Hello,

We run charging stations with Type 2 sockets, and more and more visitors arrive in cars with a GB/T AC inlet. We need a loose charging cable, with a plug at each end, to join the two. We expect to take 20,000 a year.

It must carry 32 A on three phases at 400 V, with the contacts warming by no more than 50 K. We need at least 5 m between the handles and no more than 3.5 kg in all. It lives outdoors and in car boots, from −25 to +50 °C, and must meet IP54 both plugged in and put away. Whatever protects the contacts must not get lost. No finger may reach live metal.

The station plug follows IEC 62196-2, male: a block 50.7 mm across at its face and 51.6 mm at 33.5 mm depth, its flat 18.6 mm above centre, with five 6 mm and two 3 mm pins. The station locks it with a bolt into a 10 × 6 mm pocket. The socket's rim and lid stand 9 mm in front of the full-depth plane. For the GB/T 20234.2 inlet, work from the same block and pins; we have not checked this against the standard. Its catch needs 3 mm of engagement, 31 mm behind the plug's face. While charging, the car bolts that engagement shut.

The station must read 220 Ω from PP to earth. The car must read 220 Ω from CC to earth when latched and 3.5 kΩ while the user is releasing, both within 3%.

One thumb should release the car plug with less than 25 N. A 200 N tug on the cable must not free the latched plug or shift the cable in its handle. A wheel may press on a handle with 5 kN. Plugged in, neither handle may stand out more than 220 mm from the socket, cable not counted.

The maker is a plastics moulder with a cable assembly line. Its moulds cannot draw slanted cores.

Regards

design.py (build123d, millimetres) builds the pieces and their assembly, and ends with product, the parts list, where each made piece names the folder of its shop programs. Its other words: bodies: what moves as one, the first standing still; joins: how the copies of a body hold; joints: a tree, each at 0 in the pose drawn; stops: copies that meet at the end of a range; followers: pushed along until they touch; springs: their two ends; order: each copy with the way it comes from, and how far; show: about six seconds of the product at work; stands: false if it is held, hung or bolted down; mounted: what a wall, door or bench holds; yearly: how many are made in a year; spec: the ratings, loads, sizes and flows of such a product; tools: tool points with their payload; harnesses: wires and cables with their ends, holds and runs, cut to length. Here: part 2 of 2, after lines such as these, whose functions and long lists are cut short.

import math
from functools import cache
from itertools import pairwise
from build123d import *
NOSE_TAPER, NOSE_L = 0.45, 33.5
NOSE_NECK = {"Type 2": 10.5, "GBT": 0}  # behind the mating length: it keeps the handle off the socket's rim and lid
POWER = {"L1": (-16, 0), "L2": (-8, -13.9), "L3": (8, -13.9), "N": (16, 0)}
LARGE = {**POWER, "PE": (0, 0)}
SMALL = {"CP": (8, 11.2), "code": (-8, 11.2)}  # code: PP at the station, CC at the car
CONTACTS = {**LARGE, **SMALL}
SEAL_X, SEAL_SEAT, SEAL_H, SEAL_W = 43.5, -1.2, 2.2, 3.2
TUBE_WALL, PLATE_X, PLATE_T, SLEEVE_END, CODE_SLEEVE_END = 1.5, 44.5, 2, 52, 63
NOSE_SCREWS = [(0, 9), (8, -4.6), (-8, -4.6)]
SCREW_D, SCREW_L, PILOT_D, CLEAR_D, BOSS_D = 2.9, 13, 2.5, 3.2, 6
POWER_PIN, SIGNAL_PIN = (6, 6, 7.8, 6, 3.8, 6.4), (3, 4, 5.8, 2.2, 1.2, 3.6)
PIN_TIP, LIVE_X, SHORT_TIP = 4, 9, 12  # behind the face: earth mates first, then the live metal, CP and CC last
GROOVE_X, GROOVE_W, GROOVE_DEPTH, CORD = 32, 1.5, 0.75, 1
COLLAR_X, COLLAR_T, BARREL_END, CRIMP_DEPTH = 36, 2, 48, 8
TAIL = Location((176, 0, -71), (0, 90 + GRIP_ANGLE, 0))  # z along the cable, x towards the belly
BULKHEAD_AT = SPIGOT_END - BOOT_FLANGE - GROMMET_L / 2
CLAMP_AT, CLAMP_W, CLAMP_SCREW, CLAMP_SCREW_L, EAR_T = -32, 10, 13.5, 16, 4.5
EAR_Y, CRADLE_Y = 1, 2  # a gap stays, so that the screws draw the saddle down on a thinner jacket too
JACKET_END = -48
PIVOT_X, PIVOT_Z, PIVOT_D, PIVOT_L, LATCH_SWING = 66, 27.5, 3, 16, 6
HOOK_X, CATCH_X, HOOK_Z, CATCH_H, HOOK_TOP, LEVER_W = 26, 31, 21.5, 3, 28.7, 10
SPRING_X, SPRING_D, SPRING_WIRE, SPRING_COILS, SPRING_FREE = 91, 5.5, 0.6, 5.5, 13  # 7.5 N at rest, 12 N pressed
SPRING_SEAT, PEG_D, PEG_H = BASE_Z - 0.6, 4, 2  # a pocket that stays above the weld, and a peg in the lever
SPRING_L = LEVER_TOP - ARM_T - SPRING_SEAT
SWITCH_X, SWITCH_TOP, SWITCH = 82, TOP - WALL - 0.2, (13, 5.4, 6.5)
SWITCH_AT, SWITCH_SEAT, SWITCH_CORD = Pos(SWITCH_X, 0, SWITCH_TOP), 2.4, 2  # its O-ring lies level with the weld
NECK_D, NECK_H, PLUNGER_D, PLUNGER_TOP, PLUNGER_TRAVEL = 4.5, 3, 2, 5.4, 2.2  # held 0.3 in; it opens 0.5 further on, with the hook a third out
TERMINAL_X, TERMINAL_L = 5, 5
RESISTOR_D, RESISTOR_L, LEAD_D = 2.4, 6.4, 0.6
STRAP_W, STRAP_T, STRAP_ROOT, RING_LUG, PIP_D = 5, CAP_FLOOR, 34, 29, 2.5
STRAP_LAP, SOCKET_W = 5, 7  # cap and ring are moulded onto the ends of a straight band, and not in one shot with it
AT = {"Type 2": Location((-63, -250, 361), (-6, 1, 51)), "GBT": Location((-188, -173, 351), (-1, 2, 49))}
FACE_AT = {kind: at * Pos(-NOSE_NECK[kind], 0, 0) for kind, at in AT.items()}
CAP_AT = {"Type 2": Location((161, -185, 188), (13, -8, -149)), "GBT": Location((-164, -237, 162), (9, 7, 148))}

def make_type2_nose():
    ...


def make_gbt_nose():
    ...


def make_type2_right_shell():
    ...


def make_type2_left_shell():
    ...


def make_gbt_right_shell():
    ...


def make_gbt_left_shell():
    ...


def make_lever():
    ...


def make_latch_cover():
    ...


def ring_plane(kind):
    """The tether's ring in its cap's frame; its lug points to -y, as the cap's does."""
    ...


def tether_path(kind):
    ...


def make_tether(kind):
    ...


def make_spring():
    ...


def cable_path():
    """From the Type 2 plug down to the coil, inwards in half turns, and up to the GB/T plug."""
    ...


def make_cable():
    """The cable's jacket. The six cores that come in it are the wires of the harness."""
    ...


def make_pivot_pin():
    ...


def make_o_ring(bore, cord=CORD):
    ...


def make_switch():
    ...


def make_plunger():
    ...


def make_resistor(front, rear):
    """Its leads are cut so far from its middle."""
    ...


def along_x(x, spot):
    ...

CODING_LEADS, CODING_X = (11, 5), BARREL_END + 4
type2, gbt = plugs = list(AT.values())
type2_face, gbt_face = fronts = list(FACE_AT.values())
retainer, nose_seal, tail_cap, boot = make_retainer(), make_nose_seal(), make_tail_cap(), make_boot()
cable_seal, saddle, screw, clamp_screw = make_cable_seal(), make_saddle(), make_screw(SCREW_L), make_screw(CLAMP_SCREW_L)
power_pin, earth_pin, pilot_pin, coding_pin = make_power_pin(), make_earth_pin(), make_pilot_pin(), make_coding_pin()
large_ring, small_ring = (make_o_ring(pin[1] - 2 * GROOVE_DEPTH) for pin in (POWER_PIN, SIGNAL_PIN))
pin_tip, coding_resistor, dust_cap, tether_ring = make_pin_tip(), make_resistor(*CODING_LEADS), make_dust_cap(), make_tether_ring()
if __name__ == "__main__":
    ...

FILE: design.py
    assembly = Compound(children=[
        Location() * make_cable(),  # Cable-1
        type2 * make_type2_right_shell(),  # Type 2 right shell-1
        type2 * make_type2_left_shell(),  # Type 2 left shell-1
        type2_face * make_type2_nose(),  # Type 2 nose-1
        gbt * make_gbt_right_shell(),  # GBT right shell-1
        gbt * make_gbt_left_shell(),  # GBT left shell-1
        gbt_face * make_gbt_nose(),  # GBT nose-1
        *[at * retainer for at in fronts],  # Contact retainer
        *[at * Pos(SEAL_X, 0, 0) * nose_seal for at in plugs],  # Nose seal
        *[at * along_x(0, spot) * power_pin for at in fronts for spot in POWER.values()],  # Power pin
        *[at * along_x(LIVE_X, spot) * pin_tip for at in fronts for spot in POWER.values()],  # Pin tip
        *[at * along_x(0, LARGE["PE"]) * earth_pin for at in fronts],  # Earth pin
        *[at * along_x(0, SMALL["CP"]) * pilot_pin for at in fronts],  # Pilot pin
        gbt_face * along_x(0, SMALL["code"]) * pilot_pin,  # Pilot pin-3
        type2_face * along_x(0, SMALL["code"]) * coding_pin,  # Coding pin-1
        *[at * along_x(GROOVE_X, spot) * large_ring for at in fronts for spot in LARGE.values()],  # Large O-ring
        *[at * along_x(GROOVE_X, spot) * small_ring for at in fronts for spot in SMALL.values()],  # Small O-ring
        *[at * along_x(CODING_X, SMALL["code"]) * Pos((SIGNAL_PIN[4] - LEAD_D) / 2, 0) * coding_resistor for at in fronts],  # Coding resistor
        *[at * along_x(PLATE_X + PLATE_T, spot) * screw for at in fronts for spot in NOSE_SCREWS],  # Retainer screw
        *[at * TAIL * tail_cap for at in plugs],  # Tail cap
        *[at * TAIL * boot for at in plugs],  # Boot
        *[at * TAIL * Pos(0, 0, BULKHEAD_AT) * cable_seal for at in plugs],  # Cable seal
        *[at * TAIL * Pos(0, 0, CLAMP_AT) * saddle for at in plugs],  # Cable clamp
        *[at * TAIL * Location((x, EAR_Y - EAR_T, CLAMP_AT), (90, 0, 0)) * clamp_screw for at in plugs for x in (-CLAMP_SCREW, CLAMP_SCREW)],  # Clamp screw
        gbt * make_lever(),  # Latch lever-1
        gbt * make_latch_cover(),  # Latch cover-1
        gbt * Location((PIVOT_X, PIVOT_L / 2, PIVOT_Z), (90, 0, 0)) * make_pivot_pin(),  # Pivot pin-1
        gbt * Pos(SPRING_X, 0, SPRING_SEAT) * make_spring(),  # Latch spring-1
        gbt * SWITCH_AT * make_switch(),  # Microswitch-1
        gbt * SWITCH_AT * make_plunger(),  # Microswitch plunger-1
        gbt * SWITCH_AT * Pos(0, 0, SWITCH_SEAT - SWITCH_CORD / 2) * make_o_ring(NECK_D, SWITCH_CORD),  # Switch O-ring-1
        gbt * SWITCH_AT * along_x(0, (0, 1.5 - SWITCH[2] - TERMINAL_L)) * make_resistor(TERMINAL_X + 1, TERMINAL_X + 1),  # Release resistor-1
        *[at * dust_cap for at in CAP_AT.values()],  # Dust cap
        *[at * ring_plane(kind).location * tether_ring for kind, at in CAP_AT.items()],  # Tether ring
        CAP_AT["Type 2"] * make_tether("Type 2"),  # Type 2 tether-1
        CAP_AT["GBT"] * make_tether("GBT"),  # GBT tether-1
    ])


def point(place, *xyz):
    return [round(v, 3) for v in (place * Pos(*xyz)).position]


def way(place, *xyz):
    return [round(v, 5) for v in (place * Pos(*xyz)).position - place.position]


def copies(kind, name, each=1):
    """One plug's copies of a piece that both plugs have."""
    return [f"{name}-{list(AT).index(kind) * each + i + 1}" for i in range(each)]


def one(kind, name):
    return copies(kind, name)[0]


def pins(kind):
    code = "Coding pin-1" if kind == "Type 2" else "Pilot pin-3"
    return dict(zip(CONTACTS, [*copies(kind, "Power pin", 4), one(kind, "Earth pin"), one(kind, "Pilot pin"), code]))


def put(names, place, direction, travel):
    return {"put": [names] if isinstance(names, str) else names, "from": way(place, *direction), "travel": travel}


FRONT, REAR, LEFT, RIGHT, ABOVE, BELOW = (-1, 0, 0), (1, 0, 0), (0, -1, 0), (0, 1, 0), (0, 0, 1), (0, 0, -1)


def threading_on(kind):
    """The tail with its tether, the seal and the retainer go onto the stripped cable."""
    tail, cap = AT[kind] * TAIL, CAP_AT[kind]
    return [{"group": f"{kind} cap", "steps": [{"put": [f"{kind} tether-1"]}, put(one(kind, "Dust cap"), cap, RIGHT, 10),
                                               put(one(kind, "Tether ring"), cap * ring_plane(kind).location, RIGHT, 10)]},
            {"group": f"{kind} tail", "steps": [{"put": [one(kind, "Tail cap")]}, put(one(kind, "Boot"), tail, BELOW, 70), put(f"@{kind} cap", tail, ABOVE, 25)]},
            put(f"@{kind} tail", tail, BELOW, 105), put(one(kind, "Cable seal"), tail, BELOW, 40), put(one(kind, "Contact retainer"), AT[kind], FRONT, 30)]


def fitting_out(kind):
    """Each pin is crimped in the open, ahead of the retainer, and drawn back into its sleeve. Then the nose goes over the pins, and all into the right shell."""
    at, steps = AT[kind], []
    rings = copies(kind, "Large O-ring", 5) + copies(kind, "Small O-ring", 2)
    extras = {name: [put(tip, at, FRONT, 10)] for name, tip in zip(POWER, copies(kind, "Pin tip", 4))} | {"code": [put(one(kind, "Coding resistor"), at, REAR, 15)]}
    for (name, pin), ring in zip(pins(kind).items(), rings):
        steps += [{"group": f"{kind} {name}", "steps": [{"put": [pin]}, *extras.get(name, []), put(ring, at, FRONT, 35)]}, put(f"@{kind} {name}", at, FRONT, 25)]
    return [*steps, {"group": f"{kind} nose", "steps": [{"put": [f"{kind} nose-1"]}, put(one(kind, "Nose seal"), at, REAR, 20)]},
            put(f"@{kind} nose", at, FRONT, 70), put(copies(kind, "Retainer screw", 3), at, REAR, 35), put(f"{kind} right shell-1", at, RIGHT, 35)]


def closing(kind):
    at = AT[kind]
    return [put(one(kind, "Cable clamp"), at, LEFT, 30), put(copies(kind, "Clamp screw", 2), at, LEFT, 30), put(f"{kind} left shell-1", at, LEFT, 40)]


AMPS, SIGNAL_AMPS = 32, 0.012
CORES = {  # size and colour, amps, stripped length at the car end; earth has more slack than the live cores
    "L1": ("6 mm2 brown", AMPS, 107), "L2": ("6 mm2 black", AMPS, 106), "L3": ("6 mm2 grey", AMPS, 106),
    "N": ("6 mm2 blue", AMPS, 107), "PE": ("6 mm2 green-yellow", 0, 110), "CP": ("0.5 mm2 white", SIGNAL_AMPS, 114)}
LINKS = [  # station end: PP - 220R - PE; car end: CC - 220R - S3, with 3k3 across it - PE
    ("PE", "green-yellow", ["Type 2 220R", 5, "Type 2 sleeve", 36, "Type 2 PE"]),
    ("CC", "red", ["GBT 220R", 5, "GBT sleeve", 27, "S3 COM"]), ("PE", "green-yellow", ["S3 NC", 31, "GBT PE"])]


def harness():
    """Every core is crimped to the pins of its name in both plugs. A dab of glue fixes each coding resistor's lead in its sleeve."""
    ends, holds, path = {}, {}, cable_path()
    for kind, at in FACE_AT.items():
        for net in CORES:
            ends[f"{kind} {net}"] = {"on": pins(kind)[net], "drawn": pins(kind)[net], "by": "crimp contact", "fitted_in_place": True,
                                     "at": point(at, BARREL_END, *CONTACTS[net]), "out": way(at, *REAR)}
        ends[f"{kind} 220R"] = {"on": one(kind, "Coding resistor"), "by": "solder",
                                "at": point(at, CODING_X + CODING_LEADS[1], *SMALL["code"]), "out": way(at, *REAR)}
        holds[f"{kind} sleeve"] = {"by": "glue", "on": one(kind, "Contact retainer"), "after": f"@{kind} nose",
                                   "at": point(at, CODE_SLEEVE_END, *SMALL["code"]), "along": way(at, *REAR)}
        holds[f"{kind} jacket"] = {"at": point(AT[kind] * TAIL, 0, 0, JACKET_END), "along": way(AT[kind] * TAIL, *ABOVE)}
    for name, x, out in (("S3 COM", TERMINAL_X, (-0.7, -0.7, 0)), ("S3 NC", -TERMINAL_X, FRONT)):
        ends[name] = {"on": "Microswitch-1", "by": "solder", "after": "@switch",
                      "at": point(GBT * SWITCH_AT, x, 0, -SWITCH[2] - TERMINAL_L), "out": way(GBT, *out)}
    in_jacket = [[round(v, 2) for v in path @ (i / 900)] for i in range(1, 900)]
    return {"name": "Charging cable", "after": "Contact retainer-2", "ends": ends, "holds": holds,
            "runs": [{"via": ["Type 2 jacket", round(path.length), *in_jacket, "GBT jacket"], "dressed": True},
                     *[[f"{kind} jacket", core[2] + NOSE_NECK[kind], f"{kind} {net}"] for kind in AT for net, core in CORES.items()],
                     *[run for _, _, run in LINKS]],
            "wires": [*[[net, f"Type 2 {net}.1", f"GBT {net}.1", *core[:2]] for net, core in CORES.items()],
                      *[[net, f"{run[0]}.1", f"{run[-1]}.1", f"0.5 mm2 {colour}", SIGNAL_AMPS] for net, colour, run in LINKS]]}


GBT = AT["GBT"]
NYLON, CASE, GREY, BLACK = "PA6-GF30 V0", "PC V0", "#55565a plastic", "#2b2b2d plastic"

product = {
    "name": "Type 2 to GB/T charging cable, 22 kW",
    "yearly": 20000,
    "pieces": {
        "Type 2 right shell": {"folder": "type2_right_shell", "material": CASE, "finish": GREY},
        "Type 2 left shell": {"folder": "type2_left_shell", "material": CASE, "finish": GREY},
        "GBT right shell": {"folder": "gbt_right_shell", "material": CASE, "finish": GREY},
        "GBT left shell": {"folder": "gbt_left_shell", "material": CASE, "finish": GREY},
        "Type 2 nose": {"folder": "type2_nose", "material": NYLON, "finish": GREY},
        "GBT nose": {"folder": "gbt_nose", "material": NYLON, "finish": GREY},
        "Contact retainer": {"folder": "retainer", "material": NYLON, "finish": BLACK},
        "Nose seal": {"folder": "nose_seal", "material": "silicone", "finish": "red rubber"},
        "Power pin": {"folder": "power_pin", "material": "copper ETP", "finish": "silver-plated"},
        "Pin tip": {"folder": "pin_tip", "material": "PA6 V0", "finish": BLACK},
        "Earth pin": {"folder": "earth_pin", "material": "copper ETP", "finish": "silver-plated"},
        "Pilot pin": {"folder": "pilot_pin", "material": "brass C360", "finish": "silver-plated"},
        "Coding pin": {"folder": "coding_pin", "material": "brass C360", "finish": "silver-plated"},
        "Tail cap": {"folder": "tail_cap", "material": CASE, "finish": GREY},
        "Boot": {"folder": "boot", "material": "TPE", "finish": BLACK},
        "Cable seal": {"folder": "cable_seal", "material": "silicone", "finish": "red rubber"},
        "Cable clamp": {"folder": "saddle", "material": NYLON, "finish": BLACK},
        "Latch lever": {"folder": "lever", "material": NYLON, "finish": GREY},
        "Latch cover": {"folder": "latch_cover", "material": CASE, "finish": GREY},
        "Latch spring": {"folder": "spring", "material": "stainless steel 304", "finish": "stainless steel"},
        "Dust cap": {"folder": "dust_cap", "material": "TPE", "finish": BLACK},  # 70 Shore A
        "Tether ring": {"folder": "tether_ring", "material": "TPE", "finish": BLACK},
        **{f"{kind} tether": {"bought": f"extruded TPE band {STRAP_W} x {STRAP_T}, cut to {tether_path(kind).length + 2 * STRAP_LAP:.0f}",
                              "material": "TPE", "finish": BLACK} for kind in AT},
        "Cable": {"bought": "charging cable 5 x 6 + 1 x 0.5 mm2, 450/750 V, EN 50620, TPU jacket 16 mm, 6.1 m",
                  "material": "TPU", "finish": "black rubber"},
        "Large O-ring": {"bought": "ORING 4.5x1", "material": "silicone"},
        "Small O-ring": {"bought": "ORING 2.5x1", "material": "silicone"},
        "Switch O-ring": {"bought": "ORING 4.5x2", "material": "silicone"},
        "Retainer screw": {"bought": f"TAPPING {SCREW_D}x{SCREW_L}"},
        "Clamp screw": {"bought": f"TAPPING {SCREW_D}x{CLAMP_SCREW_L}"},
        "Pivot pin": {"bought": f"ISO2338 {PIVOT_D}x{PIVOT_L}", "material": "stainless steel 304"},
        "Microswitch": {"bought": "sealed microswitch 13 x 5.4 x 6.5, IP67, normally closed, stroke 2.5, 0.1 A 30 V", "material": "pbt", "finish": "black plastic", "grams": 0.8},
        "Microswitch plunger": {"bought": "sealed microswitch 13 x 5.4 x 6.5, IP67, normally closed, stroke 2.5, 0.1 A 30 V", "material": "pbt", "finish": "red plastic", "grams": 0.02},
        "Coding resistor": {"bought": "metal film resistor 220 ohm 1% 0.6 W, sleeved", "finish": "blue plastic", "grams": 0.2},
        "Release resistor": {"bought": "metal film resistor 3.3 kohm 1% 0.6 W, sleeved", "finish": "blue plastic", "grams": 0.2},
    },
    "bodies": {"cable": [], "lever": ["Latch lever-1"], "plunger": ["Microswitch plunger-1"]},
    "joins": [
        *[[f"{kind} left shell-1", f"{kind} right shell-1", "weld"] for kind in AT],  # ultrasonic
        *[[one(kind, "Coding resistor"), pins(kind)["code"], "solder"] for kind in AT],
        *[[tip, pin, "overmould"] for kind in AT for tip, pin in zip(copies(kind, "Pin tip", 4), copies(kind, "Power pin", 4))],
        *[[one(kind, name), f"{kind} tether-1", "overmould"] for kind in AT for name in ("Dust cap", "Tether ring")],
        *[[one(kind, "Tether ring"), one(kind, "Boot"), "snap"] for kind in AT],  # the soft ring is stretched into a groove, and may turn there
        *[[one(kind, "Cable clamp"), "Cable-1", "clamp"] for kind in AT],
        ["Release resistor-1", "Microswitch-1", "solder"],
        ["Latch cover-1", "GBT right shell-1", "snap"], ["Latch cover-1", "GBT left shell-1", "snap"],
    ],
    "joints": [
        {"name": "latch", "type": "hinge", "on": "cable", "moves": "lever", "at": point(GBT, PIVOT_X, 0, PIVOT_Z), "axis": way(GBT, 0, 1, 0), "range": [0, LATCH_SWING]},
        {"name": "switch", "type": "slide", "on": "cable", "moves": "plunger", "at": point(GBT * SWITCH_AT, 0, 0, PLUNGER_TOP), "axis": way(GBT, *BELOW), "range": [0, PLUNGER_TRAVEL]},
    ],
    "stops": [{"joint": "latch", "at": angle, "between": ["Latch lever-1", "GBT right shell-1"]} for angle in (0, LATCH_SWING)],
    "followers": [{"joint": "switch", "between": ["Microswitch plunger-1", "Latch lever-1"], "toward": -1}],
    "springs": [{"copy": "Latch spring-1", "from": ["cable", point(GBT, SPRING_X, 0, SPRING_SEAT)], "to": ["lever", point(GBT, SPRING_X, 0, SPRING_SEAT + SPRING_L)]}],
    "harnesses": [harness()],
    "order": [
        {"put": ["Cable-1"]}, *threading_on("Type 2"), *threading_on("GBT"), *fitting_out("Type 2"), *fitting_out("GBT"),
        {"group": "switch", "steps": [{"put": ["Microswitch-1", "Microswitch plunger-1"]}, put("Switch O-ring-1", GBT, ABOVE, 10),
                                      put("Release resistor-1", GBT, BELOW, 10)]},
        put("@switch", GBT, LEFT, 30), *closing("Type 2"), *closing("GBT"),
        put("Latch spring-1", GBT, ABOVE, 15), put("Latch lever-1", GBT, ABOVE, 20), put("Pivot pin-1", GBT, LEFT, 25), put("Latch cover-1", GBT, ABOVE, 20),
    ],
    "show": [{"move": {"latch": angle}, "seconds": 1.5} for angle in (LATCH_SWING, 0, LATCH_SWING, 0)],
    "stands": False,
    "mounted": ["Type 2 nose-1", "GBT nose-1"],  # only while charging, by the station's socket and the car's inlet; else the cable lies loose
    "spec": {"volts": 400, "amps": AMPS, "hz": 50, "ka": 6, "watts_lost": 60, "ip": "IP54", "grams": 3100,  # the mass includes the cores
             "work": [{"drive": "latch", "by": "finger", "out": "switch", "travel": 1.5}],
             "loads": [{"on": "Latch lever-1", "newtons": 200, "way": way(GBT, -1, 0, 0), "at": point(GBT, CATCH_X, 0, HOOK_Z + CATCH_H / 2)}],
             "mates": [["Type 2 nose-1", "type 2 male", point(FACE_AT["Type 2"], NOSE_L, 0, 0), way(AT["Type 2"], *REAR)],
                       ["GBT nose-1", "GB/T 20234.2 vehicle plug", point(GBT, NOSE_L, 0, 0), way(GBT, *REAR)]],
             "swap": {"pull": way(GBT, *REAR), "grip": "GBT left shell-1", "release": "latch", "live": False, "tools": False}},
}
